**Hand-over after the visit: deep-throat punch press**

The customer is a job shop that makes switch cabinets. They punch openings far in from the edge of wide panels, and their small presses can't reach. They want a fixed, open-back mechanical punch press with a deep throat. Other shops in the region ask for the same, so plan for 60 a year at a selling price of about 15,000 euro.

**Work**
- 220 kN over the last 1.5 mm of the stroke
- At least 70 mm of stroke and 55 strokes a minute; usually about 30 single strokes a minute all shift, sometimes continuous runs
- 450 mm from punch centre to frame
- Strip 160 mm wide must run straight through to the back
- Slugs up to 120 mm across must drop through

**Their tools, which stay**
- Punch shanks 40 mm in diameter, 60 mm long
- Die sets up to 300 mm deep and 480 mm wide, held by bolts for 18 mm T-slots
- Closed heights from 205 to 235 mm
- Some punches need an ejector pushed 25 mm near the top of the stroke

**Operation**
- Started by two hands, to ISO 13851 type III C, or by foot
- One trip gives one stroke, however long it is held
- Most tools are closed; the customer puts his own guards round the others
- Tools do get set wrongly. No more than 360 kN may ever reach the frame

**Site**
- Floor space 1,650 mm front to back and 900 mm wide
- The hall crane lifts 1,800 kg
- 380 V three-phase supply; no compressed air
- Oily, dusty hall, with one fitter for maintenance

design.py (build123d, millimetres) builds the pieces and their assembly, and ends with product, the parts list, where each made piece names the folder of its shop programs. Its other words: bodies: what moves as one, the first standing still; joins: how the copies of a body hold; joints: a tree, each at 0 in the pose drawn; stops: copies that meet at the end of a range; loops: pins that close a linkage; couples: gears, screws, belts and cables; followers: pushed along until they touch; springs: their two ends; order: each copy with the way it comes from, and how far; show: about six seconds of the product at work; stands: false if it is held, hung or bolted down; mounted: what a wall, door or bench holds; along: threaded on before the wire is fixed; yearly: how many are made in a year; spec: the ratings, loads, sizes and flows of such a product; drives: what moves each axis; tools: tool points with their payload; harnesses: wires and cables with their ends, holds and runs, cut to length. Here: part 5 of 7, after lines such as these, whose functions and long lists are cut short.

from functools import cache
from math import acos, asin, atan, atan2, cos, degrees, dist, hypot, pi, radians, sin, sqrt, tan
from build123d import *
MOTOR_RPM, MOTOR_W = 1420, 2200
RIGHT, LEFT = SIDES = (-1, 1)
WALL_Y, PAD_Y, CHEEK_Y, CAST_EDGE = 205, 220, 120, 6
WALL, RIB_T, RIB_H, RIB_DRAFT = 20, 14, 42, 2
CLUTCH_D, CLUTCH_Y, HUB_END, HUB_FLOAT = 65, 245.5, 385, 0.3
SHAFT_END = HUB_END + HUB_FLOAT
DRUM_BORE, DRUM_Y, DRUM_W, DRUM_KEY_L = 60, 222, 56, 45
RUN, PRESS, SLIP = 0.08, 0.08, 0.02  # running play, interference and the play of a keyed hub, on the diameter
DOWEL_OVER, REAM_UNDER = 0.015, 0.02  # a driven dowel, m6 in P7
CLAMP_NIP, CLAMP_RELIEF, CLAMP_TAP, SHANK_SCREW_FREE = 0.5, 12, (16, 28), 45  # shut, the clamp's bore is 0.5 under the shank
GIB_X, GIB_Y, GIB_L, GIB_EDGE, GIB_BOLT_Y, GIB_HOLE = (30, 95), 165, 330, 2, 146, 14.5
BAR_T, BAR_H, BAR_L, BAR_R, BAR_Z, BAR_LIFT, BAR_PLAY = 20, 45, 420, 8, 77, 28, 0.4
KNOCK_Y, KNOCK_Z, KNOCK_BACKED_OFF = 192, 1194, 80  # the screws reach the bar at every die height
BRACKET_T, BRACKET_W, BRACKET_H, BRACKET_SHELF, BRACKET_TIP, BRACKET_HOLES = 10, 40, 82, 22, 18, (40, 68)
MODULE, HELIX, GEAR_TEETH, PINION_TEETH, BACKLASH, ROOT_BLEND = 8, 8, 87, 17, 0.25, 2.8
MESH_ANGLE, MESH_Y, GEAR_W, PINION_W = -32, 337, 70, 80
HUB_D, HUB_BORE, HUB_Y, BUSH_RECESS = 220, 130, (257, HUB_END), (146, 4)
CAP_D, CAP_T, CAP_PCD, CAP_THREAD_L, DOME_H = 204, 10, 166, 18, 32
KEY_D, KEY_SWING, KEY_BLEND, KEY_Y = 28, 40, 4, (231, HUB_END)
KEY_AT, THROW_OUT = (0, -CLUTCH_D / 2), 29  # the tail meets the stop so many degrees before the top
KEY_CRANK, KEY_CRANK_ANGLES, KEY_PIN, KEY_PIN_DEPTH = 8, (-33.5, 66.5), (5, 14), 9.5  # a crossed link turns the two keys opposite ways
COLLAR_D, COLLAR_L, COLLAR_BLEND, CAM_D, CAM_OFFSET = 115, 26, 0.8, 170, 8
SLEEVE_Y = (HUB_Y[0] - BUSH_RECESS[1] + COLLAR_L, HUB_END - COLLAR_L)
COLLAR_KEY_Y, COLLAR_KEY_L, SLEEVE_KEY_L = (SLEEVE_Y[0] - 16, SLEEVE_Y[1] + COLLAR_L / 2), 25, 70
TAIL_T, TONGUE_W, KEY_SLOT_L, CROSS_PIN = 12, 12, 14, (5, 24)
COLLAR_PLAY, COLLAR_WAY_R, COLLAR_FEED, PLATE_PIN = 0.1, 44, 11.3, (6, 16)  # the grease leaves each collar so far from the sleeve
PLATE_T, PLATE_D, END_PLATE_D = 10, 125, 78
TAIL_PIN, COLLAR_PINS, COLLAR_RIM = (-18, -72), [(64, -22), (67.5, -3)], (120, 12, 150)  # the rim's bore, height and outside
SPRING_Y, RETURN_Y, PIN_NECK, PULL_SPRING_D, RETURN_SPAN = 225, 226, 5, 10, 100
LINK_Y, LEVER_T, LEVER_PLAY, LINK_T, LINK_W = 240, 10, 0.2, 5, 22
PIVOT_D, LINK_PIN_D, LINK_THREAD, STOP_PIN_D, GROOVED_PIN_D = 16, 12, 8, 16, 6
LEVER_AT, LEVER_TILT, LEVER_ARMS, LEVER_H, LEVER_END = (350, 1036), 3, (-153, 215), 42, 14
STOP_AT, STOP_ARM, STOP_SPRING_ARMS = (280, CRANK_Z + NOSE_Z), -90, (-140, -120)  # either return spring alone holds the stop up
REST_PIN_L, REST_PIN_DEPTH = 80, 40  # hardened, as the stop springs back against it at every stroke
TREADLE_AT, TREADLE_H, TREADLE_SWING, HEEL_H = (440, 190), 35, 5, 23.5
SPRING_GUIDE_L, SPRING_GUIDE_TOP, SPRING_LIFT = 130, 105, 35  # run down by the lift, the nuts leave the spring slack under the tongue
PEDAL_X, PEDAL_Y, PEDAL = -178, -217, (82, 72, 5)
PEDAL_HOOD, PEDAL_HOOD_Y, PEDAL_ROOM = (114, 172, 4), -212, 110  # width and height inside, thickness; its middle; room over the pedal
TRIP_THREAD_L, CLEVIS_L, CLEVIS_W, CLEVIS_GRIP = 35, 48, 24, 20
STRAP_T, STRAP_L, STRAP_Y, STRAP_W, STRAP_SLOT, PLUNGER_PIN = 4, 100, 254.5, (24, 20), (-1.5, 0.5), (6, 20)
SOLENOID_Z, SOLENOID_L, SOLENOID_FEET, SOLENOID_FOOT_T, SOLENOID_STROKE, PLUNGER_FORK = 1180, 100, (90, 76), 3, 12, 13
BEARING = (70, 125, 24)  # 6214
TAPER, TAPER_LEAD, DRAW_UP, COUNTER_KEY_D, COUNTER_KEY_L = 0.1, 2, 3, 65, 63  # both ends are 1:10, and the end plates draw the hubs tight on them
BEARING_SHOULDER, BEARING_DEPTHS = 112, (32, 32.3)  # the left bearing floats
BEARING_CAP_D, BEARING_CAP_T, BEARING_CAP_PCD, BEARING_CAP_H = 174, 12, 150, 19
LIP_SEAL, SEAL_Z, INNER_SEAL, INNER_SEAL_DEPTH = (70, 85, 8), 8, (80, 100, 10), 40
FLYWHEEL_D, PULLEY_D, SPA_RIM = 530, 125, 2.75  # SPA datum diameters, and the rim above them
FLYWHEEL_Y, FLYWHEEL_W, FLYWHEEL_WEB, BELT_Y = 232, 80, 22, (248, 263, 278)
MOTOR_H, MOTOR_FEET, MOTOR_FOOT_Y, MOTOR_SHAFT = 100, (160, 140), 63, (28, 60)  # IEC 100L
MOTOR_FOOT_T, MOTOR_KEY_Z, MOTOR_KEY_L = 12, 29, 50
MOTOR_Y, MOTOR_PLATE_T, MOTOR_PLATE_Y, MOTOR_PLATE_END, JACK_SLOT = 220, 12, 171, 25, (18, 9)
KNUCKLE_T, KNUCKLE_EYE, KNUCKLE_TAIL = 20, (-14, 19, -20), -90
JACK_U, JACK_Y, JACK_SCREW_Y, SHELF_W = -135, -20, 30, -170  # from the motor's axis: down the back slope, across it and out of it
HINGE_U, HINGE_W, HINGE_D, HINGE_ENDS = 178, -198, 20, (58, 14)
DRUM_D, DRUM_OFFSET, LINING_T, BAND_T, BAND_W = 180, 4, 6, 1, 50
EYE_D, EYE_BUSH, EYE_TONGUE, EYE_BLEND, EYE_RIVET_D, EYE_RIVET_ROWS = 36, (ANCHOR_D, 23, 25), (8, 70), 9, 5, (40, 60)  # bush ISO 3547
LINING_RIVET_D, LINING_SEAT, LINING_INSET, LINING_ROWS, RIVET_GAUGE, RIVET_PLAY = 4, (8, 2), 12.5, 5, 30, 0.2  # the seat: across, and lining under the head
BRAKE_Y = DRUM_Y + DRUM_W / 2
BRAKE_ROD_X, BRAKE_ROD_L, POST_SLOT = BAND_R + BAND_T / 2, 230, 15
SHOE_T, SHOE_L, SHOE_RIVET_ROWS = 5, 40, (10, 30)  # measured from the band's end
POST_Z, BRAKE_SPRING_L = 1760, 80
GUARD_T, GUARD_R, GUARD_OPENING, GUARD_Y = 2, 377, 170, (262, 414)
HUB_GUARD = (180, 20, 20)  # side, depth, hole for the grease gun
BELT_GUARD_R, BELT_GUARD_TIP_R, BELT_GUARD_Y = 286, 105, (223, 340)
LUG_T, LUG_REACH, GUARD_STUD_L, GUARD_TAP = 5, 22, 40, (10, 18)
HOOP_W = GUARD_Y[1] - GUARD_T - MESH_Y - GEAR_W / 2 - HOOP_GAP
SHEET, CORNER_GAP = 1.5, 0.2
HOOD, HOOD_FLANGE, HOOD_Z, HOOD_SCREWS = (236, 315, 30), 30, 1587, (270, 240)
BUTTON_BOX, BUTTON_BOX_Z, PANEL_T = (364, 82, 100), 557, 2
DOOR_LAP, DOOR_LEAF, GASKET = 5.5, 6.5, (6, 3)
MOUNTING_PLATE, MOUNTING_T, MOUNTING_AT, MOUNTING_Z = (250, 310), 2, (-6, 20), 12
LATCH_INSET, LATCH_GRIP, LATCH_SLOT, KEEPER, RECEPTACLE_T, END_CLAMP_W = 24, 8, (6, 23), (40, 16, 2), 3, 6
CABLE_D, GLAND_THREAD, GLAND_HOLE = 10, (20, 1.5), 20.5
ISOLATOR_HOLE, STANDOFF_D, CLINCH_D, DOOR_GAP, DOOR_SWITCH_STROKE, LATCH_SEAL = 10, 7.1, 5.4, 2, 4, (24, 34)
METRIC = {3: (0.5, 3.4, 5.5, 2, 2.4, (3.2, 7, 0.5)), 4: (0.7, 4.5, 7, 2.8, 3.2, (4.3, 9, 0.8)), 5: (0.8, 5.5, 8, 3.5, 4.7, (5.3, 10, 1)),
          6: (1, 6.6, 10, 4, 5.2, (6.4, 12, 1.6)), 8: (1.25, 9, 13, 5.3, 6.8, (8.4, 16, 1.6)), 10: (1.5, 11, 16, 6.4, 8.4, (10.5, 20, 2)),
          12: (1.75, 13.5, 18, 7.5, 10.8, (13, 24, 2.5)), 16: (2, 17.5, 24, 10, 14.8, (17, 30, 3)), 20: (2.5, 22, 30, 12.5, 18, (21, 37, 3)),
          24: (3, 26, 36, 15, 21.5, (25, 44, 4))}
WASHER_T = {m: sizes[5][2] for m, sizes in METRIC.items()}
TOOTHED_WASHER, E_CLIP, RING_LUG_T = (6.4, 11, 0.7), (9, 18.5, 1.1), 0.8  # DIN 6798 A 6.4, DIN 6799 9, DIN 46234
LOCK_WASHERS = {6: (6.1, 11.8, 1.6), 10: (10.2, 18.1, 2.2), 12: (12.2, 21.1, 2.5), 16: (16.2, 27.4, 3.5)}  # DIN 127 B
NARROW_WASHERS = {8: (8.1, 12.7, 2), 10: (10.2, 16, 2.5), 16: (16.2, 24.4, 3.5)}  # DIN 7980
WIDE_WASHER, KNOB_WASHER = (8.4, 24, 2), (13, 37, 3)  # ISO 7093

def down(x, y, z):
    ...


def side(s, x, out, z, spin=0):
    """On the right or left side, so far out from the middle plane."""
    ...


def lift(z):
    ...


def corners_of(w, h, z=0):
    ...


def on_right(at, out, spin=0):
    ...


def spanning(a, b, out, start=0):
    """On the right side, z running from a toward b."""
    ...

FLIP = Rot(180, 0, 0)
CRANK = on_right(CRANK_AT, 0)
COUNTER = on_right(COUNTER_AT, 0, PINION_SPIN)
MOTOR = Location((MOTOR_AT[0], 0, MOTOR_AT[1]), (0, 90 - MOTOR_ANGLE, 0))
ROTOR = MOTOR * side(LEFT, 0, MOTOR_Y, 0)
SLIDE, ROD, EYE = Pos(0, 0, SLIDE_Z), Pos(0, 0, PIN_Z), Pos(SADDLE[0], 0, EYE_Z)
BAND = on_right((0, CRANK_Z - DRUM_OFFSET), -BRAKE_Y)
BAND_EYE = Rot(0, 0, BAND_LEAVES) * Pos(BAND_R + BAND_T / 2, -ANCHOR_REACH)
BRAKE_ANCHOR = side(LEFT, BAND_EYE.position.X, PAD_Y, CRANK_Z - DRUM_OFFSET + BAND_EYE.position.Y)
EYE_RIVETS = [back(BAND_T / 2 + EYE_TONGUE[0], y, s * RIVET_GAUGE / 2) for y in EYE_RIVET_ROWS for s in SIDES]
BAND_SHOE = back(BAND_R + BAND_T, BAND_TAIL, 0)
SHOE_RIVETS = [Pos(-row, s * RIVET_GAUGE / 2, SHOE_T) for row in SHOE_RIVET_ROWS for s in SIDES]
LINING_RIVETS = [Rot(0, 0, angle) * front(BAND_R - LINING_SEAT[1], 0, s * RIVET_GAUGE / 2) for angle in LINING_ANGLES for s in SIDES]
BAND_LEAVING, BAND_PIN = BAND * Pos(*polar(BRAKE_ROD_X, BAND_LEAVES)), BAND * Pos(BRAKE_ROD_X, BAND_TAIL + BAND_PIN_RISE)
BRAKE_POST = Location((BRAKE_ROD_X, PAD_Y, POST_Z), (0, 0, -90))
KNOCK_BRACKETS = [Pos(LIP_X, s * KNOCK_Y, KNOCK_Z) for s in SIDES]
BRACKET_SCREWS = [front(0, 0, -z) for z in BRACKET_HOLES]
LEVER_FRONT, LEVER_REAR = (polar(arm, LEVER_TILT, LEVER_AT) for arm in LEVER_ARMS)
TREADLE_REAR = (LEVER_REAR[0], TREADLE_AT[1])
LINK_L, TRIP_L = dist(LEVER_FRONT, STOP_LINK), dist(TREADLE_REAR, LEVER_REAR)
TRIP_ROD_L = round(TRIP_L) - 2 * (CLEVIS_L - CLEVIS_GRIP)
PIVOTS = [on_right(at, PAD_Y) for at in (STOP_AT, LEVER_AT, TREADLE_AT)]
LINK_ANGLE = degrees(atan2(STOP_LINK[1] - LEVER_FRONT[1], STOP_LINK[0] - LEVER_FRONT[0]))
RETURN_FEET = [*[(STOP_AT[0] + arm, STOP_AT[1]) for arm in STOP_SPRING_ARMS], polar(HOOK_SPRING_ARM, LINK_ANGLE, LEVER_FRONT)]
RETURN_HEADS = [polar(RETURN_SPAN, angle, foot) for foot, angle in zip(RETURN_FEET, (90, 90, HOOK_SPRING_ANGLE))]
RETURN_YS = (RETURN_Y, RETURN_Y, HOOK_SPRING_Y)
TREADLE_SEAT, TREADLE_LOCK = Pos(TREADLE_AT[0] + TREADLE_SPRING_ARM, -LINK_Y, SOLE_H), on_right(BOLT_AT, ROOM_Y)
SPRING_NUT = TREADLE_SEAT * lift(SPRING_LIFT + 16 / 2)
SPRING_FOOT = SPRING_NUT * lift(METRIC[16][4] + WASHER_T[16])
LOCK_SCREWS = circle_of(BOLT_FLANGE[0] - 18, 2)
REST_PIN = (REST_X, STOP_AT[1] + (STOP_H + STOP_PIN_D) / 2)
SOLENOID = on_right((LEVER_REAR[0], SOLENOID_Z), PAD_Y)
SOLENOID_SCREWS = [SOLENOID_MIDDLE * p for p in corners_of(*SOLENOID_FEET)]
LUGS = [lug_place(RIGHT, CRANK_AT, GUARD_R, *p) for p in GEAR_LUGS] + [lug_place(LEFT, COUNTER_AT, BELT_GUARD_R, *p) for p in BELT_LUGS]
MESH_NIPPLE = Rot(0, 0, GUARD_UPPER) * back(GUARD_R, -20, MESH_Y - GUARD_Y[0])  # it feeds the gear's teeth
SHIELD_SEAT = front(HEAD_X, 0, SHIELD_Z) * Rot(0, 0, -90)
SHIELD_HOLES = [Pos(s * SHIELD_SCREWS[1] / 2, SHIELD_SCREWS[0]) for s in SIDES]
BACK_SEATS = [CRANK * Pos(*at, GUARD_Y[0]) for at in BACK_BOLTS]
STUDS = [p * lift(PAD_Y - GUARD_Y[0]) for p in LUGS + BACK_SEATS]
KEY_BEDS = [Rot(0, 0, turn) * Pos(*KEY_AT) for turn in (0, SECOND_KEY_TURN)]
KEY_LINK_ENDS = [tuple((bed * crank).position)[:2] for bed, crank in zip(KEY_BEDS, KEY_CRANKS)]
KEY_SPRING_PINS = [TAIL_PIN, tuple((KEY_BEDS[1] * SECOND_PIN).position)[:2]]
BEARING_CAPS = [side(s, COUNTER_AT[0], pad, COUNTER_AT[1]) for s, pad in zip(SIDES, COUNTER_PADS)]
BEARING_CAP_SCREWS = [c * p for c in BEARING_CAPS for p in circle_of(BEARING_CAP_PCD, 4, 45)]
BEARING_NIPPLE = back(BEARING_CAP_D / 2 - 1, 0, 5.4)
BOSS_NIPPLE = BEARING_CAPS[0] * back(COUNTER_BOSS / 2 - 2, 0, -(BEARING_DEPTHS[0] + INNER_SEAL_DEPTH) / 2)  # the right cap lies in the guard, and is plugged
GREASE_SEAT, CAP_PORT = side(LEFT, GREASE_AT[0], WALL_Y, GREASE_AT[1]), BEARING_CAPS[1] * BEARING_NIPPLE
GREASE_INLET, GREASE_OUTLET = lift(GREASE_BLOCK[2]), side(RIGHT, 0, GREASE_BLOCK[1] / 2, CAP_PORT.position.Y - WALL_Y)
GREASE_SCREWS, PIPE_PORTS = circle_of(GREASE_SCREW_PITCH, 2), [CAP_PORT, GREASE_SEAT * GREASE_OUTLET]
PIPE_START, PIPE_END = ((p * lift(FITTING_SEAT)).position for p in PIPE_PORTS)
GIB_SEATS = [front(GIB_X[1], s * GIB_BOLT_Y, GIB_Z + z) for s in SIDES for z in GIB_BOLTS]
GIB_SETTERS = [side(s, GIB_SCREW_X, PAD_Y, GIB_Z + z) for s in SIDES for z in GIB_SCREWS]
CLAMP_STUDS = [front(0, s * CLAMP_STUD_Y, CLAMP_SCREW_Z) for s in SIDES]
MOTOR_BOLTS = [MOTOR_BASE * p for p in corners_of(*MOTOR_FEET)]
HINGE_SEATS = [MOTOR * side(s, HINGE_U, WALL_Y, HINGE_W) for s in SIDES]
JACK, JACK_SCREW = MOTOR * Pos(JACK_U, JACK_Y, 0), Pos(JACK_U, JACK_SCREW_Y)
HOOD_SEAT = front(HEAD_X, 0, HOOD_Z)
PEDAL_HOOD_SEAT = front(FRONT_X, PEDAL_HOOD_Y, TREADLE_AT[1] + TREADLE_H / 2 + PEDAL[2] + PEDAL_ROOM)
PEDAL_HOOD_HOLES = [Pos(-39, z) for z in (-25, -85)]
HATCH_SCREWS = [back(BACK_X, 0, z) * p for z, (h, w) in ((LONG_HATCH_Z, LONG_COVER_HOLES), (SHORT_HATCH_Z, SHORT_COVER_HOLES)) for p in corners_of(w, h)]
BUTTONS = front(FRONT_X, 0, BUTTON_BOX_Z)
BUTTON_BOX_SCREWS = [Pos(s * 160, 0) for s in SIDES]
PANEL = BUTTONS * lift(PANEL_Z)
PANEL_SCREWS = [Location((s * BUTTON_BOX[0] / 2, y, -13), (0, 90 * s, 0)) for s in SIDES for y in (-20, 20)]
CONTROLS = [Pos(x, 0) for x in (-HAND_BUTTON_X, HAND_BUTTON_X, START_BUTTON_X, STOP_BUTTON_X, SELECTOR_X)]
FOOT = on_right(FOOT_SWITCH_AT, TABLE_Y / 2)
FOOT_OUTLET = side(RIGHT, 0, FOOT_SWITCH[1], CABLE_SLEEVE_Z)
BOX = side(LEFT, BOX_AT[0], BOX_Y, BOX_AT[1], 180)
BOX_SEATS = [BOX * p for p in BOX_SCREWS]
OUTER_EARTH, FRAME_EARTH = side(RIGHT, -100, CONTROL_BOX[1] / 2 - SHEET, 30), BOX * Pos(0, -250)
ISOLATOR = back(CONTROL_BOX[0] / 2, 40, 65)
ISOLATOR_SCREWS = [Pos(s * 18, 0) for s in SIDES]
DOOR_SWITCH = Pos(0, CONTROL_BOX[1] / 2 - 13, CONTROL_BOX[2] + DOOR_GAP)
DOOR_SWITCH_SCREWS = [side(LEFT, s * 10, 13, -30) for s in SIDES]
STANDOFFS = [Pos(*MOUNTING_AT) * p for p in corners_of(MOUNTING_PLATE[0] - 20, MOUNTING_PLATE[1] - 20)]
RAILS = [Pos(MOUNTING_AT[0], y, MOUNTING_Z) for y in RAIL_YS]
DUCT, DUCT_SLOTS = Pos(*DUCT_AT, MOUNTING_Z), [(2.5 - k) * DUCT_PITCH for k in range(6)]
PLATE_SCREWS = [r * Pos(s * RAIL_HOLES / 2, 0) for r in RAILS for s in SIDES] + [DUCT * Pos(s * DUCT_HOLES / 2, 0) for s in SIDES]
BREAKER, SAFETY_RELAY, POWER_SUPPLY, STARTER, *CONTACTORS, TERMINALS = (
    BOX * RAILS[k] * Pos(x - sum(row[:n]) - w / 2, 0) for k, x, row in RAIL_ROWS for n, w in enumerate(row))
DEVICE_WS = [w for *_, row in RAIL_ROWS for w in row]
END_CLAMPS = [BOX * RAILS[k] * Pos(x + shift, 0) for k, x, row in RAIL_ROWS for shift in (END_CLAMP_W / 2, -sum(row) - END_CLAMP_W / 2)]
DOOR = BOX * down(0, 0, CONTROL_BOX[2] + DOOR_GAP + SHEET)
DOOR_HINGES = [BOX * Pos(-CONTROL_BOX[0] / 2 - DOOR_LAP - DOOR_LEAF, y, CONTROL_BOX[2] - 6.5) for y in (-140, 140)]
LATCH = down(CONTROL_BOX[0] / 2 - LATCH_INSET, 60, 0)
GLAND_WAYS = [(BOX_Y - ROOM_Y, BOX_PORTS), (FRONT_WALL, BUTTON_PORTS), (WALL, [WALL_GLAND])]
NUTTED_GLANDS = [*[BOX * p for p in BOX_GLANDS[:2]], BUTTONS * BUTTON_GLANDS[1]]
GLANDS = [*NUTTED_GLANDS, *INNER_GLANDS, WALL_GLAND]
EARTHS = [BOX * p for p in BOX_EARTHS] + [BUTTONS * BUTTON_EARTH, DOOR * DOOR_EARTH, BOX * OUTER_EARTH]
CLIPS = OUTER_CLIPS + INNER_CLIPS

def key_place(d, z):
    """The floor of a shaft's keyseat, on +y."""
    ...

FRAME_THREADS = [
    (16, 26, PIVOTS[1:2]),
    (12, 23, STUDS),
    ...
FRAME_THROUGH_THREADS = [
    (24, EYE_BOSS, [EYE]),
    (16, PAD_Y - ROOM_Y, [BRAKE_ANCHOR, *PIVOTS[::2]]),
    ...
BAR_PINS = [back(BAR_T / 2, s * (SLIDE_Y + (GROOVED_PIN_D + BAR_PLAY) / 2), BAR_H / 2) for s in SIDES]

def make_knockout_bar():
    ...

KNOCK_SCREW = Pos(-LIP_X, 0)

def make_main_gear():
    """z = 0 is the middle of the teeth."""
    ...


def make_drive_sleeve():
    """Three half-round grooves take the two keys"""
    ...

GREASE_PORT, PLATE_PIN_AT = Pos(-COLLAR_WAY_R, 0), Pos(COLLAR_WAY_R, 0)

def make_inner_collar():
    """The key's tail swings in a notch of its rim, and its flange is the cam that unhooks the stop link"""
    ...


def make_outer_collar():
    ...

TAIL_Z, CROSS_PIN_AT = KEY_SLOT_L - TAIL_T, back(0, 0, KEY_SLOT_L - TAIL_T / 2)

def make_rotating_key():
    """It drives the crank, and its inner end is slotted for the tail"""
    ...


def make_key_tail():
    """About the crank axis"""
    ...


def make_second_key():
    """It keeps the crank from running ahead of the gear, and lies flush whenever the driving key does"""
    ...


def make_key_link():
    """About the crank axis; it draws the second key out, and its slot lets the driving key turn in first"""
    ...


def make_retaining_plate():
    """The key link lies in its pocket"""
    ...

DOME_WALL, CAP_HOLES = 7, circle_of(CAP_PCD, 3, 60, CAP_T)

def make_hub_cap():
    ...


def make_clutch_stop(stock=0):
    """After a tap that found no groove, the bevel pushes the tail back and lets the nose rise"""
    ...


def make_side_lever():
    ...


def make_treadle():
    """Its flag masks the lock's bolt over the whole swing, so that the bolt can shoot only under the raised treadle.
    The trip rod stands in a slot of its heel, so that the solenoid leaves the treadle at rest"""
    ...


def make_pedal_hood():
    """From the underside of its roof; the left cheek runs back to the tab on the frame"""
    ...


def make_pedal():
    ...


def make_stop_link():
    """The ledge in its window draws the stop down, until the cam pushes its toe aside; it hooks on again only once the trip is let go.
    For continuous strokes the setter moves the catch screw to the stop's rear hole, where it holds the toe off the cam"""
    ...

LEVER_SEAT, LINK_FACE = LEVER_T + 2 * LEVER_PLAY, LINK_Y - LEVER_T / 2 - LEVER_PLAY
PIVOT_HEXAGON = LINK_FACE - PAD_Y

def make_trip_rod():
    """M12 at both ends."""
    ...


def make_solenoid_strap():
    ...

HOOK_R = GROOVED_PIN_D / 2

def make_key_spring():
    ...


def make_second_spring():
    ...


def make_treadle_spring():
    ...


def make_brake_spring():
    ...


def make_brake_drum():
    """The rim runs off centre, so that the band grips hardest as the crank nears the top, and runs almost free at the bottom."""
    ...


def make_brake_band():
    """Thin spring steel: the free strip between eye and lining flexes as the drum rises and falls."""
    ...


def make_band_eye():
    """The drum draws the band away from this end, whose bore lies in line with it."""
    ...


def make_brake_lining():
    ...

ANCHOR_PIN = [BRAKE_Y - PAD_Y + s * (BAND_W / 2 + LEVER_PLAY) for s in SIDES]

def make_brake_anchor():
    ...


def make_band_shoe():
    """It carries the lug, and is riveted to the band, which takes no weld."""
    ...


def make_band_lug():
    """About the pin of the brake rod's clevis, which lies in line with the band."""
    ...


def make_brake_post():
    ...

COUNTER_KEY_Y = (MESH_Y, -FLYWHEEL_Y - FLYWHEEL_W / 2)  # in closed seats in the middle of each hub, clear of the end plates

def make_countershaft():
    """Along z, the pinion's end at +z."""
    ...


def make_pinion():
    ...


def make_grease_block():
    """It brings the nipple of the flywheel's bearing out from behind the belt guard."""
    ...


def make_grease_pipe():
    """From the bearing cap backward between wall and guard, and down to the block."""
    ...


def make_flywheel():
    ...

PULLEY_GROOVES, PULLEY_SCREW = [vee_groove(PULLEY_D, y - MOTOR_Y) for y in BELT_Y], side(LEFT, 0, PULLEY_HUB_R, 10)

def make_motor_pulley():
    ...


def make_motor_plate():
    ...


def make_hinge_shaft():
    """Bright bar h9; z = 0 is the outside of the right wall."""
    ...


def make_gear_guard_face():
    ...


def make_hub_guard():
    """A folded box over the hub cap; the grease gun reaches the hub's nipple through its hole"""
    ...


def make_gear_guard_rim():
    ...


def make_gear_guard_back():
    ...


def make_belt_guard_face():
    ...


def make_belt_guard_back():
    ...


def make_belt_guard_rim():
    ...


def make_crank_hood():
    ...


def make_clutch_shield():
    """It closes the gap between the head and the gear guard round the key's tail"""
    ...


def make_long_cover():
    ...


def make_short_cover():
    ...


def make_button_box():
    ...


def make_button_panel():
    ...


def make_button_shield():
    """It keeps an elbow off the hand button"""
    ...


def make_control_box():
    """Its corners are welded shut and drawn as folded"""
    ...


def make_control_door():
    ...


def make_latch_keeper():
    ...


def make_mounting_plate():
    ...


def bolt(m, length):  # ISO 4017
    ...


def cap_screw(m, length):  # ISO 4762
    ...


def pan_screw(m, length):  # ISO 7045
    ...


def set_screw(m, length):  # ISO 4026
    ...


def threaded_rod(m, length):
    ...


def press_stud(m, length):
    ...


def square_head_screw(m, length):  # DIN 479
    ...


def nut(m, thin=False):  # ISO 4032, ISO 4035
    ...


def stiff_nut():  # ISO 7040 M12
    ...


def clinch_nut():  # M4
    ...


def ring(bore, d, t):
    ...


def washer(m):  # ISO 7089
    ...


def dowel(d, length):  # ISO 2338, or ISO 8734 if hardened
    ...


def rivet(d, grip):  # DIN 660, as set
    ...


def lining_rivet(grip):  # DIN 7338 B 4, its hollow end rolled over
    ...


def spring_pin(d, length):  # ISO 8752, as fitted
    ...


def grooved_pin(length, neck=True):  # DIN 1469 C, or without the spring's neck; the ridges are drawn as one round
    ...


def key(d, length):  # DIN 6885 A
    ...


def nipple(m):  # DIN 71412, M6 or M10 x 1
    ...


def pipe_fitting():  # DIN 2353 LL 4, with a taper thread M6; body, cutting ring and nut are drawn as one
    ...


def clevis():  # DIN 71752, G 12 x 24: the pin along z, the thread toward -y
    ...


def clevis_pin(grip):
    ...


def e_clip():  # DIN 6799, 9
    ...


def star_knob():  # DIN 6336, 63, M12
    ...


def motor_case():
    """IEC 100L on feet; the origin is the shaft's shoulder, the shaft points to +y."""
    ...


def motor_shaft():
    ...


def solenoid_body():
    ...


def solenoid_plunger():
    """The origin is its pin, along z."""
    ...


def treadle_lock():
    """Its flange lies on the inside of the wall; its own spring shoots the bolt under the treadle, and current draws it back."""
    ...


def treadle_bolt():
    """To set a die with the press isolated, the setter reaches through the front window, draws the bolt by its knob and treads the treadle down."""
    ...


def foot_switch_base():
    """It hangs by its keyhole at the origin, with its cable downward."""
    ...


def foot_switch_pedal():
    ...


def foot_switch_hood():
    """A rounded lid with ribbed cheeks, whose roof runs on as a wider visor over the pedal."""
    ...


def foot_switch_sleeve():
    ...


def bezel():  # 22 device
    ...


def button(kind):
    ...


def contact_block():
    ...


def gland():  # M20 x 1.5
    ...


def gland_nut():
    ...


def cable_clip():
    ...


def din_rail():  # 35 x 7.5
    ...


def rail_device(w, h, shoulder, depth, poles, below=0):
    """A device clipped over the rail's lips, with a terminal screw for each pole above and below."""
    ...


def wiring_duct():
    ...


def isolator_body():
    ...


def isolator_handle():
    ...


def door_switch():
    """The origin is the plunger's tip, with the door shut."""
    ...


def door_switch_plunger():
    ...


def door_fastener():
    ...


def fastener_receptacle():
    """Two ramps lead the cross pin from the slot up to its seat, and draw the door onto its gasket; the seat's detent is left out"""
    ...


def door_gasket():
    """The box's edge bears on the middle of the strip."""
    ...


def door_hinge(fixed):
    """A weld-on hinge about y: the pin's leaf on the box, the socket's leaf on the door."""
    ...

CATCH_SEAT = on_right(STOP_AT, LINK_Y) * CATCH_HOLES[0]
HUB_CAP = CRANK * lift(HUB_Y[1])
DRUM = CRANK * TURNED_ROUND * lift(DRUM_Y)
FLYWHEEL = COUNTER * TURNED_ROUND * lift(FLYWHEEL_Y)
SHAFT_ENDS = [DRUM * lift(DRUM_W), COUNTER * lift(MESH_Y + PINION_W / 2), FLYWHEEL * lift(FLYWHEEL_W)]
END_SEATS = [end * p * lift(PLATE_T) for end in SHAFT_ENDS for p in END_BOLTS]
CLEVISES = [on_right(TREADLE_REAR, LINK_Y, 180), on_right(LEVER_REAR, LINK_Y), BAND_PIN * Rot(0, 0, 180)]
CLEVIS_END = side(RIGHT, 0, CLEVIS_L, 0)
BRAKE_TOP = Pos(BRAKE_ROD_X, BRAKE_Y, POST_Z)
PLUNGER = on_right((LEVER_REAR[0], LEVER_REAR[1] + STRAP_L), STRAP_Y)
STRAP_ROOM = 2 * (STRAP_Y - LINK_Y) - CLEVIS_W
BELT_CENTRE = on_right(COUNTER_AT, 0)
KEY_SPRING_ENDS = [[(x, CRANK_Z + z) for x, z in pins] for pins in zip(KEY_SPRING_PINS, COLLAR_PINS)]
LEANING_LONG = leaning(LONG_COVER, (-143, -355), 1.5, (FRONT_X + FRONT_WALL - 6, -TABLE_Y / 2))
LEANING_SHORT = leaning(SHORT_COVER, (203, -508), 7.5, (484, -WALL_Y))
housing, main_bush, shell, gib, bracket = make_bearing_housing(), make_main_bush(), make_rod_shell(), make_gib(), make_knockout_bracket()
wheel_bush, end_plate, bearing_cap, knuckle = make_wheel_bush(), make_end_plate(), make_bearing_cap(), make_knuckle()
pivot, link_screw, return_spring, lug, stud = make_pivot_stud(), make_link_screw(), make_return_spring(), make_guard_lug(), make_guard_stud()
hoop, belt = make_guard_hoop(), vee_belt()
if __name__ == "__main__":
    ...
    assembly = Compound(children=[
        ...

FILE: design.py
        *[p * lift(GIB_X[1] - GIB_X[0] + WASHER_T[12]) * bolt(12, 90) for p in GIB_SEATS],  # Gib bolt
        *[p * lift(GIB_Y + 65 - PAD_Y) * bolt(10, 65) for p in GIB_SETTERS],  # Gib setting screw
        *[p * nut(10, True) for p in GIB_SETTERS],  # Gib jam nut
        SLIDE * lift(BAR_Z) * make_knockout_bar(),  # Knockout bar-1
        *[SLIDE * lift(BAR_Z) * p * lift(-BAR_T / 2 - 20) * grooved_pin(40, False) for p in BAR_PINS],  # Knockout pin
        *[b * bracket for b in KNOCK_BRACKETS],  # Knockout bracket
        *[b * p * lift(BRACKET_T) * ring(*NARROW_WASHERS[10]) for b in KNOCK_BRACKETS for p in BRACKET_SCREWS],  # Bracket washer
        *[b * p * lift(BRACKET_T + NARROW_WASHERS[10][2]) * cap_screw(10, 25) for b in KNOCK_BRACKETS for p in BRACKET_SCREWS],  # Bracket screw
        *[b * KNOCK_SCREW * lift(KNOCK_BACKED_OFF) * square_head_screw(16, 120) for b in KNOCK_BRACKETS],  # Knockout screw
        *[b * KNOCK_SCREW * nut(16, True) for b in KNOCK_BRACKETS],  # Knockout nut

        CRANK * Pos(*KEY_AT, KEY_Y[0]) * make_rotating_key(),  # Rotating key-1
        CRANK * lift(KEY_Y[0] + TAIL_Z) * make_key_tail(),  # Key tail-1
        CRANK * Pos(*KEY_AT, KEY_Y[0]) * CROSS_PIN_AT * lift(-CROSS_PIN[1] / 2) * spring_pin(*CROSS_PIN),  # Cross pin-1
        CRANK * KEY_BEDS[1] * lift(KEY_Y[0]) * make_second_key(),  # Second key-1
        *[CRANK * Pos(*at, SPRING_Y - PIN_NECK) * grooved_pin(24) for at in KEY_SPRING_PINS],  # Tail pin
        *[CRANK * Pos(*at, KEY_Y[1] - KEY_PIN_DEPTH) * dowel(*KEY_PIN) for at in KEY_LINK_ENDS],  # Key pin
        CRANK * lift(SHAFT_END + LEVER_PLAY) * make_key_link(),  # Key link-1
        CRANK * lift(CLUTCH_Y) * make_inner_collar(),  # Inner collar-1
        *[CRANK * Pos(*at, SPRING_Y - PIN_NECK) * grooved_pin(32) for at in COLLAR_PINS],  # Collar pin
        spanning(*KEY_SPRING_ENDS[0], SPRING_Y, HOOK_R) * make_key_spring(),  # Key spring-1
        spanning(*KEY_SPRING_ENDS[1], SPRING_Y, HOOK_R) * make_second_spring(),  # Second spring-1
        *[CRANK * key_place(CLUTCH_D, z) * key(CLUTCH_D, COLLAR_KEY_L) for z in COLLAR_KEY_Y],  # Collar key
        CRANK * lift(SHAFT_END - COLLAR_L) * make_outer_collar(),  # Outer collar-1
        CRANK * lift(SHAFT_END) * make_retaining_plate(),  # Retaining plate-1
        CRANK * PLATE_PIN_AT * lift(SHAFT_END + PLATE_T - PLATE_PIN[1]) * spring_pin(*PLATE_PIN),  # Plate pin-1
        CRANK * lift(SHAFT_END + PLATE_T) * ring(*LOCK_WASHERS[16]),  # Retaining washer-1
        CRANK * lift(SHAFT_END + PLATE_T + LOCK_WASHERS[16][2]) * bolt(16, 35),  # Retaining bolt-1
        CRANK * lift(MESH_Y) * make_main_gear(),  # Main gear-1
        *[CRANK * p * wheel_bush for p in (lift(HUB_Y[0] - 4), down(0, 0, HUB_Y[1]))],  # Wheel bush
        CRANK * lift(SLEEVE_Y[0]) * make_drive_sleeve(),  # Drive sleeve-1
        CRANK * key_place(HUB_BORE, sum(SLEEVE_Y) / 2) * key(HUB_BORE, SLEEVE_KEY_L),  # Sleeve key-1
        HUB_CAP * make_hub_cap(),  # Hub cap-1
        *[HUB_CAP * p * ring(*NARROW_WASHERS[8]) for p in CAP_HOLES],  # Hub cap washer
        *[HUB_CAP * p * lift(NARROW_WASHERS[8][2]) * cap_screw(8, 25) for p in CAP_HOLES],  # Hub cap bolt
        HUB_CAP * lift(DOME_H) * nipple(10),  # Hub nipple-1

        *[p * pivot for p in PIVOTS],  # Pivot stud
        *[p * lift(PIVOT_HEXAGON + LEVER_SEAT) * washer(12) for p in PIVOTS],  # Pivot washer
        *[p * lift(PIVOT_HEXAGON + LEVER_SEAT + WASHER_T[12]) * stiff_nut() for p in PIVOTS],  # Pivot nut
        on_right(STOP_AT, LINK_Y) * make_clutch_stop(),  # Clutch stop-1
        on_right(REST_PIN, WALL_Y - REST_PIN_DEPTH) * dowel(STOP_PIN_D + DOWEL_OVER, REST_PIN_L),  # Rest pin-1
        on_right(LEVER_AT, LINK_Y, LEVER_TILT) * make_side_lever(),  # Side lever-1
        on_right(LEVER_FRONT, LINK_FACE - LINK_T, LINK_ANGLE) * make_stop_link(),  # Stop link-1
        *[p * link_screw for p in (on_right(LEVER_FRONT, LINK_FACE), CATCH_SEAT)],  # Link screw
        on_right(LEVER_FRONT, LINK_FACE - LINK_T) * FLIP * nut(LINK_THREAD),  # Link nut-1
        *[CATCH_SEAT * lift(z) * washer(12) for z in (0, LEVER_SEAT - WASHER_T[12])],  # Catch washer
        on_right(TREADLE_AT, LINK_Y) * make_treadle(),  # Treadle-1
        Pos(PEDAL_X, PEDAL_Y, TREADLE_AT[1] + TREADLE_H / 2) * make_pedal(),  # Pedal-1
        spanning(TREADLE_REAR, LEVER_REAR, LINK_Y, (TRIP_L - TRIP_ROD_L) / 2) * make_trip_rod(),  # Trip rod-1
        *[p * clevis() for p in CLEVISES],  # Clevis
        *[p * CLEVIS_END * nut(12, True) for p in CLEVISES],  # Clevis nut
        *[p * lift(CLEVIS_W / 2) * clevis_pin(CLEVIS_W + LEVER_PLAY) for p in CLEVISES[::2]],  # Lower clevis pin
        on_right(LEVER_REAR, LINK_Y + CLEVIS_W / 2 + STRAP_ROOM) * clevis_pin(CLEVIS_W + STRAP_ROOM + LEVER_PLAY),  # Upper clevis pin-1
        *[p * lift(-CLEVIS_W / 2 - LEVER_PLAY - E_CLIP[2] - SLIP) * e_clip() for p in CLEVISES],  # Clevis clip
        *[on_right(at, y - PIN_NECK) * grooved_pin(24) for at, y in zip(RETURN_FEET, RETURN_YS)],  # Lever spring pin
        *[on_right(at, y + PIN_NECK) * FLIP * grooved_pin(40) for at, y in zip(RETURN_HEADS, RETURN_YS)],  # Frame spring pin
        *[spanning(*ends, HOOK_R) * return_spring for ends in zip(RETURN_FEET, RETURN_HEADS, RETURN_YS)],  # Return spring
        TREADLE_SEAT * lift(SPRING_GUIDE_TOP) * threaded_rod(16, SPRING_GUIDE_L),  # Spring guide-1
        TREADLE_SEAT * lift(SPRING_LIFT) * nut(16, True),  # Spring jam nut-1
        SPRING_NUT * nut(16),  # Spring nut-1
        SPRING_FOOT * lift(-WASHER_T[16]) * washer(16),  # Spring seat-1
        SPRING_FOOT * make_treadle_spring(),  # Treadle spring-1
        TREADLE_LOCK * treadle_lock(),  # Treadle lock-1
        TREADLE_LOCK * treadle_bolt(),  # Treadle lock bolt-1
        *[TREADLE_LOCK * p * lift(WALL) * pan_screw(6, 30) for p in LOCK_SCREWS],  # Treadle lock screw
        SOLENOID * solenoid_body(),  # Solenoid-1
        *[SOLENOID * p * lift(SOLENOID_FOOT_T) * ring(*LOCK_WASHERS[6]) for p in SOLENOID_SCREWS],  # Solenoid washer
        *[SOLENOID * p * lift(SOLENOID_FOOT_T + LOCK_WASHERS[6][2]) * pan_screw(6, 12) for p in SOLENOID_SCREWS],  # Solenoid screw
        PLUNGER * solenoid_plunger(),  # Solenoid plunger-1
        PLUNGER * lift(-PLUNGER_PIN[1] / 2) * spring_pin(*PLUNGER_PIN),  # Plunger pin-1
        on_right(LEVER_REAR, STRAP_Y) * make_solenoid_strap(),  # Solenoid strap-1

        DRUM * make_brake_drum(),  # Brake drum-1
        CRANK * key_place(DRUM_BORE, -BRAKE_Y) * key(DRUM_BORE, DRUM_KEY_L),  # Drum key-1
        BAND * make_brake_band(),  # Brake band-1
        BAND * make_brake_lining(),  # Brake lining-1
        *[BAND * p * lining_rivet(LINING_SEAT[1] + BAND_T) for p in LINING_RIVETS],  # Lining rivet
        BAND * BAND_EYE * make_band_eye(),  # Band eye-1
        *[BAND * BAND_EYE * lift(z) * ring(*EYE_BUSH) for z in (-EYE_BUSH[2], 0)],  # Eye bush
        *[BAND * BAND_EYE * p * rivet(EYE_RIVET_D, EYE_TONGUE[0] + BAND_T) for p in EYE_RIVETS],  # Eye rivet
        BRAKE_ANCHOR * make_brake_anchor(),  # Brake anchor-1
        BRAKE_ANCHOR * lift(ANCHOR_PIN[1]) * ring(*KNOB_WASHER),  # Anchor washer-1
        BRAKE_ANCHOR * lift(ANCHOR_PIN[1] + KNOB_WASHER[2]) * stiff_nut(),  # Anchor nut-1
        BAND * BAND_SHOE * make_band_shoe(),  # Band shoe-1
        *[BAND * BAND_SHOE * p * rivet(EYE_RIVET_D, SHOE_T + BAND_T) for p in SHOE_RIVETS],  # Shoe rivet
        BAND_PIN * make_band_lug(),  # Band lug-1
        CLEVISES[2] * CLEVIS_END * lift(BRAKE_ROD_L - CLEVIS_GRIP) * threaded_rod(12, BRAKE_ROD_L),  # Brake rod-1
        BRAKE_POST * make_brake_post(),  # Brake post-1
        *[BRAKE_POST * p * lift(BRACKET_T) * ring(*NARROW_WASHERS[10]) for p in BRACKET_SCREWS],  # Post washer
        *[BRAKE_POST * p * lift(BRACKET_T + NARROW_WASHERS[10][2]) * cap_screw(10, 25) for p in BRACKET_SCREWS],  # Post screw
        BRAKE_TOP * make_brake_spring(),  # Brake spring-1
        BRAKE_TOP * lift(BRAKE_SPRING_L) * ring(*KNOB_WASHER),  # Knob washer-1
        BRAKE_TOP * lift(BRAKE_SPRING_L + KNOB_WASHER[2]) * nut(12, True),  # Brake jam nut-1
        BRAKE_TOP * lift(BRAKE_SPRING_L + KNOB_WASHER[2] + 12 / 2) * star_knob(),  # Brake knob-1

        COUNTER * make_countershaft(),  # Countershaft-1
        *[c * lift(-BEARING_DEPTHS[0]) * ring(BEARING[0], 87.6, BEARING[2]) for c in BEARING_CAPS],  # Bearing inner ring
        *[c * lift(-BEARING_DEPTHS[0]) * ring(87.8, BEARING[1], BEARING[2]) for c in BEARING_CAPS],  # Bearing outer ring
        *[c * bearing_cap for c in BEARING_CAPS],  # Bearing cap
        *[c * lift(SEAL_Z) * ring(*LIP_SEAL) for c in BEARING_CAPS],  # Lip seal
        *[c * lift(-INNER_SEAL_DEPTH - INNER_SEAL[2]) * ring(*INNER_SEAL) for c in BEARING_CAPS],  # Inner seal
        *[p * nipple(6) for p in (BOSS_NIPPLE, GREASE_SEAT * GREASE_INLET)],  # Bearing nipple
        GREASE_SEAT * make_grease_block(),  # Grease block-1
        *[GREASE_SEAT * GREASE_INLET * p * cap_screw(6, 35) for p in GREASE_SCREWS],  # Grease block screw
        *[p * pipe_fitting() for p in PIPE_PORTS],  # Pipe fitting
        Pos(PIPE_START) * make_grease_pipe(),  # Grease pipe-1
        BEARING_CAPS[0] * BEARING_NIPPLE * set_screw(6, 6),  # Cap plug-1
        *[p * lift(BEARING_CAP_T) * ring(*LOCK_WASHERS[10]) for p in BEARING_CAP_SCREWS],  # Bearing cap washer
        *[p * lift(BEARING_CAP_T + LOCK_WASHERS[10][2]) * bolt(10, 30) for p in BEARING_CAP_SCREWS],  # Bearing cap bolt
        COUNTER * lift(MESH_Y) * make_pinion(),  # Pinion-1
        FLYWHEEL * make_flywheel(),  # Flywheel-1
        *[COUNTER * key_place(COUNTER_KEY_D, z) * key(COUNTER_KEY_D, COUNTER_KEY_L) for z in COUNTER_KEY_Y],  # Countershaft key
        *[p * end_plate for p in SHAFT_ENDS],  # End plate
        *[p * ring(*LOCK_WASHERS[10]) for p in END_SEATS],  # End washer
        *[p * lift(LOCK_WASHERS[10][2]) * bolt(10, 30) for p in END_SEATS],  # End bolt
        *[BELT_CENTRE * lift(-y) * belt for y in BELT_Y],  # V-belt

        MOTOR * Pos(0, MOTOR_Y) * motor_case(),  # Motor case-1
        ROTOR * motor_shaft(),  # Motor shaft-1
        ROTOR * key_place(MOTOR_SHAFT[0], MOTOR_KEY_Z) * key(MOTOR_SHAFT[0], MOTOR_KEY_L),  # Motor key-1
        ROTOR * make_motor_pulley(),  # Motor pulley-1
        ROTOR * PULLEY_SCREW * lift(-1) * set_screw(6, 12),  # Pulley screw-1
        MOTOR * lift(-MOTOR_H) * make_motor_plate(),  # Motor plate-1
        *[MOTOR * p * lift(MOTOR_FOOT_T - MOTOR_H) * ring(*LOCK_WASHERS[10]) for p in MOTOR_BOLTS],  # Motor washer
        *[MOTOR * p * lift(MOTOR_FOOT_T + LOCK_WASHERS[10][2] - MOTOR_H) * bolt(10, 25) for p in MOTOR_BOLTS],  # Motor bolt
        *[MOTOR * side(RIGHT, HINGE_U, out, HINGE_W) * knuckle for out in (MOTOR_PLATE_Y, KNUCKLE_T - MOTOR_PLATE_Y)],  # Knuckle
        HINGE_SEATS[0] * make_hinge_shaft(),  # Hinge shaft-1
        *[p * washer(16) for p in HINGE_SEATS],  # Hinge washer
        HINGE_SEATS[0] * lift(3) * nut(16),  # Hinge nut-1
        HINGE_SEATS[1] * lift(3) * nut(16, True),  # Thin hinge nut-1
        JACK * lift(SHELF_W + 124) * threaded_rod(16, 150),  # Jack stud-1
        JACK * lift(-MOTOR_H) * washer(16),  # Jack washer-1
        *[JACK * lift(z) * nut(16) for z in (SHELF_W, WASHER_T[16] - MOTOR_H)],  # Jack nut
        MOTOR * JACK_SCREW * lift(SHELF_W + 110) * bolt(16, 110),  # Jack screw-1

        CRANK * lift(GUARD_Y[1]) * make_gear_guard_face(),  # Gear guard face-1
        CRANK * lift(GUARD_Y[1] + HUB_GUARD[1]) * FLIP * make_hub_guard(),  # Hub guard-1
        CRANK * lift(GUARD_Y[0]) * make_gear_guard_rim(),  # Gear guard rim-1
        CRANK * lift(GUARD_Y[0]) * MESH_NIPPLE * nipple(6),  # Mesh nipple-1
        CRANK * lift(GUARD_Y[0]) * MESH_NIPPLE * down(0, 0, -GUARD_T) * nut(6, True),  # Nipple nut-1
        BELT_CENTRE * lift(GUARD_T - BELT_GUARD_Y[1]) * make_belt_guard_face(),  # Belt guard face-1
        BELT_CENTRE * lift(GUARD_T - BELT_GUARD_Y[1]) * make_belt_guard_rim(),  # Belt guard rim-1
        *[p * lug for p in LUGS],  # Guard lug
        *[p * lift(LUG_T) * ring(*LOCK_WASHERS[10]) for p in LUGS],  # Guard washer
        *[p * lift(LUG_T + LOCK_WASHERS[10][2]) * bolt(10, 20) for p in LUGS],  # Guard bolt
        *[p * lift(GUARD_T * (p.position.Y > 0)) * stud for p in STUDS],  # Guard stud
        BELT_CENTRE * lift(-PAD_Y) * make_belt_guard_back(),  # Belt guard back-1
        CRANK * lift(GUARD_Y[0]) * make_gear_guard_back(),  # Gear guard back-1
        *[p * ring(*LOCK_WASHERS[10]) for p in BACK_SEATS],  # Guard back washer
        *[p * lift(LOCK_WASHERS[10][2]) * bolt(10, 16) for p in BACK_SEATS],  # Guard back bolt
        *[CRANK * lift(y) * hoop for y in (GUARD_Y[0], GUARD_Y[1] - GUARD_T - HOOP_W)],  # Guard hoop
        HOOD_SEAT * make_crank_hood(),  # Crank hood-1
        *[HOOD_SEAT * p * pan_screw(6, 12) for p in corners_of(*HOOD_SCREWS, SHEET)],  # Hood screw
        SHIELD_SEAT * make_clutch_shield(),  # Clutch shield-1
        *[SHIELD_SEAT * p * lift(SHEET) * pan_screw(6, 12) for p in SHIELD_HOLES],  # Shield screw
        PEDAL_HOOD_SEAT * make_pedal_hood(),  # Pedal hood-1
        *[PEDAL_HOOD_SEAT * p * lift(PEDAL_HOOD[2]) * pan_screw(6, 12) for p in PEDAL_HOOD_HOLES],  # Pedal hood screw
        *[p * lift(SHEET) * pan_screw(6, 12) for p in HATCH_SCREWS],  # Hatch screw
        LEANING_LONG * make_long_cover(),  # Long cover-1
        LEANING_SHORT * make_short_cover(),  # Short cover-1

        BUTTONS * make_button_box(),  # Button box-1
        *[BUTTONS * p * lift(SHEET) * ring(*WIDE_WASHER) for p in BUTTON_BOX_SCREWS],  # Button box washer
        *[BUTTONS * p * lift(SHEET + WIDE_WASHER[2]) * cap_screw(8, 16) for p in BUTTON_BOX_SCREWS],  # Button box screw
        PANEL * make_button_panel(),  # Button panel-1
        *[PANEL * p * down(0, 0, -SHEET - PANEL_T) * clinch_nut() for p in PANEL_SCREWS],  # Panel nut
        *[PANEL * p * pan_screw(4, 6) for p in PANEL_SCREWS],  # Panel screw
        *[PANEL * p * make_button_shield() for p in CONTROLS[:2]],  # Button shield
        *[PANEL * p * bezel() for p in CONTROLS[:2]],  # Hand button bezel
        *[PANEL * p * button("flush") for p in CONTROLS[:2]],  # Hand button
        PANEL * CONTROLS[2] * bezel(),  # Start button bezel-1
        PANEL * CONTROLS[2] * button("flush"),  # Start button-1
        PANEL * CONTROLS[3] * bezel(),  # Emergency stop bezel-1
        PANEL * CONTROLS[3] * button("mushroom"),  # Emergency stop-1
        PANEL * CONTROLS[4] * bezel(),  # Selector bezel-1
        PANEL * CONTROLS[4] * button("knob"),  # Selector-1
        *[PANEL * p * contact_block() for p in CONTROLS],  # Contact block
        FOOT * foot_switch_base(),  # Foot switch-1
        FOOT * foot_switch_pedal(),  # Foot switch pedal-1
        FOOT * foot_switch_hood(),  # Foot switch hood-1
        FOOT * FOOT_OUTLET * foot_switch_sleeve(),  # Foot switch sleeve-1
        FOOT * lift(3) * pan_screw(6, 12),  # Hanging screw-1
        *[p * gland() for p in GLANDS],  # Cable gland
        *[p * lift(-SHEET - 4) * gland_nut() for p in NUTTED_GLANDS],  # Gland nut
        *[p * cable_clip() for p in CLIPS],  # Cable clip
        *[p * lift(2) * pan_screw(6, 12) for p in CLIPS],  # Clip screw

        BOX * make_control_box(),  # Control box-1
        *[p * lift(SHEET) * ring(*WIDE_WASHER) for p in BOX_SEATS],  # Control box washer
        *[p * lift(SHEET + WIDE_WASHER[2]) * cap_screw(8, 16) for p in BOX_SEATS],  # Control box screw
        DOOR * LATCH * lift(-LATCH_GRIP) * make_latch_keeper(),  # Latch keeper-1
        DOOR * LATCH * lift(-LATCH_GRIP) * fastener_receptacle(),  # Fastener receptacle-1
        *[BOX * p * ring(4, STANDOFF_D, 10) for p in STANDOFFS],  # Standoff
        *[p * press_stud(6, 12) for p in EARTHS],  # Earth stud
        *[p * lift(SHEET) * ring(*TOOTHED_WASHER) for p in EARTHS],  # Earth washer
        *[p * lift(SHEET + TOOTHED_WASHER[2] + RING_LUG_T) * nut(6) for p in EARTHS],  # Earth nut
        FRAME_EARTH * ring(*TOOTHED_WASHER),  # Frame earth washer-1
        FRAME_EARTH * lift(TOOTHED_WASHER[2] + RING_LUG_T) * bolt(6, 12),  # Frame earth bolt-1
        BOX * lift(MOUNTING_Z) * make_mounting_plate(),  # Mounting plate-1
        *[BOX * p * lift(MOUNTING_Z) * pan_screw(4, 8) for p in STANDOFFS],  # Mounting screw
        *[BOX * p * din_rail() for p in RAILS],  # DIN rail
        BOX * DUCT * wiring_duct(),  # Wiring duct-1
        *[BOX * p * down(0, 0, -MOUNTING_T) * clinch_nut() for p in PLATE_SCREWS],  # Rail nut
        *[BOX * p * lift(1) * pan_screw(4, 6) for p in PLATE_SCREWS],  # Rail screw
        BREAKER * rail_device(DEVICE_WS[0], 80, 50, 75, 3),  # Circuit breaker-1
        SAFETY_RELAY * rail_device(DEVICE_WS[1], 80, 70, 100, 11),  # Safety relay-1
        POWER_SUPPLY * rail_device(DEVICE_WS[2], 100, 100, 110, 7, -10),  # Power supply-1
        STARTER * rail_device(DEVICE_WS[3], 76, 62, 90, 4, 40),  # Motor starter-1
        *[p * rail_device(DEVICE_WS[4], 70, 55, 73, 4) for p in CONTACTORS],  # Solenoid contactor
        TERMINALS * rail_device(DEVICE_WS[6], 62, 40, 46, 14),  # Terminal strip-1
        *[p * rail_device(END_CLAMP_W, 56, 26, 35, 1) for p in END_CLAMPS],  # End clamp
        BOX * ISOLATOR * isolator_body(),  # Isolator-1
        BOX * ISOLATOR * isolator_handle(),  # Isolator handle-1
        *[BOX * ISOLATOR * p * pan_screw(4, 10) for p in ISOLATOR_SCREWS],  # Isolator screw
        BOX * DOOR_SWITCH * door_switch(),  # Door switch-1
        BOX * DOOR_SWITCH * door_switch_plunger(),  # Door switch plunger-1
        *[BOX * DOOR_SWITCH * p * pan_screw(4, 10) for p in DOOR_SWITCH_SCREWS],  # Door switch screw
        DOOR * make_control_door(),  # Control door-1
        DOOR * lift(SHEET) * door_gasket(),  # Door gasket-1
        *[p * door_hinge(True) for p in DOOR_HINGES],  # Hinge pin leaf
        *[p * door_hinge(False) for p in DOOR_HINGES],  # Hinge door leaf
        DOOR * LATCH * ring(*LATCH_SEAL, GASKET[1]),  # Fastener seal-1
        DOOR * LATCH * door_fastener(),  # Door fastener-1
    ])


# ---------------------------------------------------------------- Product

GREEN, ORANGE, GREY, BLACK = "#7d9a3a paint", "#e08a22 paint", "#8a876f paint", "black paint"
IRON, DUCTILE = "cast iron", "ductile iron GJS-600"
MILD, C45, ALLOY, BRONZE, SHEET_STEEL = "mild steel S235", "steel C45", "alloy steel 42CrMo4", "bronze CuSn12", "steel DC01"
GEAR_RATIO, BELT_RATIO = GEAR_TEETH / PINION_TEETH, FLYWHEEL_D / PULLEY_D
CRANK_RPM = MOTOR_RPM / BELT_RATIO / GEAR_RATIO
CRANK_TORQUE = 0.92 * MOTOR_W / (CRANK_RPM * pi / 30)  # from the motor alone; the flywheel gives the blow
FROM_RIGHT, FROM_LEFT, FROM_FRONT, FROM_BACK, FROM_ABOVE, FROM_BELOW = [0, -1, 0], [0, 1, 0], [-1, 0, 0], [1, 0, 0], [0, 0, 1], [0, 0, -1]
FROM_SLOPE = list(Plane(MOTOR).z_dir)


def made(material, finish, *names, **words):
    return {n: {"folder": n.lower().replace(" ", "_"), "material": material, "finish": finish, **words} for n in names}


def bought(what, *names, **words):
    return {n: {"bought": what, **words} for n in names}


def thread(male, d, start, end, at=Location(), pitch=None):
    return {"male": male, "d": d, "pitch": pitch or METRIC[d][0], "from": point(at * lift(start)), "to": point(at * lift(end))}


def stud_threads(ends):
    return [thread(True, m, shoulder + way * 2 * METRIC[m][0], shoulder + way * length) for m, length, shoulder, way in ends]


def point(place):
    return [round(v, 3) for v in place.position]


def out_of(place):
    return list(Plane(place).z_dir)


def copies(name, *numbers):
    """Copies 1 to n, or first to last."""
    return [f"{name}-{k}" for k in range(numbers[0] if numbers[1:] else 1, numbers[-1] + 1)]


def pin(at, out=LINK_Y):
    return {"at": [at[0], -out, at[1]], "axis": FROM_RIGHT}


def joint(name, kind, on, moves, place, **words):
    return {"name": name, "type": kind, "on": on, "moves": moves, **place, **words}


def along(place, axis):
    return {"at": point(place), "axis": axis}


def hooked(copy, bodies, pins, out):
    return {"copy": copy, **{end: [body, point(spanning(*pins[::way], out, HOOK_R))] for end, body, way in zip(("from", "to"), bodies, (1, -1))}}


def put(what, way=None, travel=None, **words):
    return {"put": [what] if isinstance(what, str) else what, **({"from": way, "travel": travel} if way else {}), **words}


def group(name, *steps):
    return {"group": name, "steps": list(steps)}


def both_sides(name, each, travel):
    return [put(copies(name, 1, each), FROM_RIGHT, travel), put(copies(name, each + 1, 2 * each), FROM_LEFT, travel)]


def stroke(end):
    """The treadle stays down through the whole turn: the cam unhooks the stop, which comes back and rolls the keys out."""
    legs = [({"crank": end - THROW_OUT}, 360 - THROW_OUT), ({"crank": end, "key": 0}, THROW_OUT)]
    return [{"move": {"treadle": TREADLE_SWING}, "seconds": 0.7}, {"move": {"key": KEY_SWING}, "seconds": 0.3},
            *[{"move": move, "seconds": round(angle / (6 * CRANK_RPM), 2), "steady": True} for move, angle in legs], {"move": {"treadle": 0}, "seconds": 0.8}]


def plate_on(k, way):
    return [put(f"End plate-{k}", way, 20), *[put(copies(name, 2 * k - 1, 2 * k), way, 40) for name in ("End washer", "End bolt")]]


PIECES = {
    **made(DUCTILE, GREEN, "Frame",
           threads=[*[thread(False, m, 0, -depth, p) for m, depth, places in FRAME_THREADS[:2] + FRAME_THROUGH_THREADS[1:5] for p in places],
                    *[thread(False, GLAND_THREAD[0], 0, -depth, p, GLAND_THREAD[1]) for depth, places in GLAND_WAYS for p in places]]),
    **made(MILD, "blackened steel", "Bolster", "Lock plate"),
    **made(IRON, GREEN, "Bearing housing", "Hub cap", "Bearing cap"),
    **made(IRON, GREEN, "Slide", threads=[thread(False, 16, 0, -CLAMP_TAP[1], p) for p in CLAMP_STUDS]),
    **made(DUCTILE, GREEN, "Rod cap"),
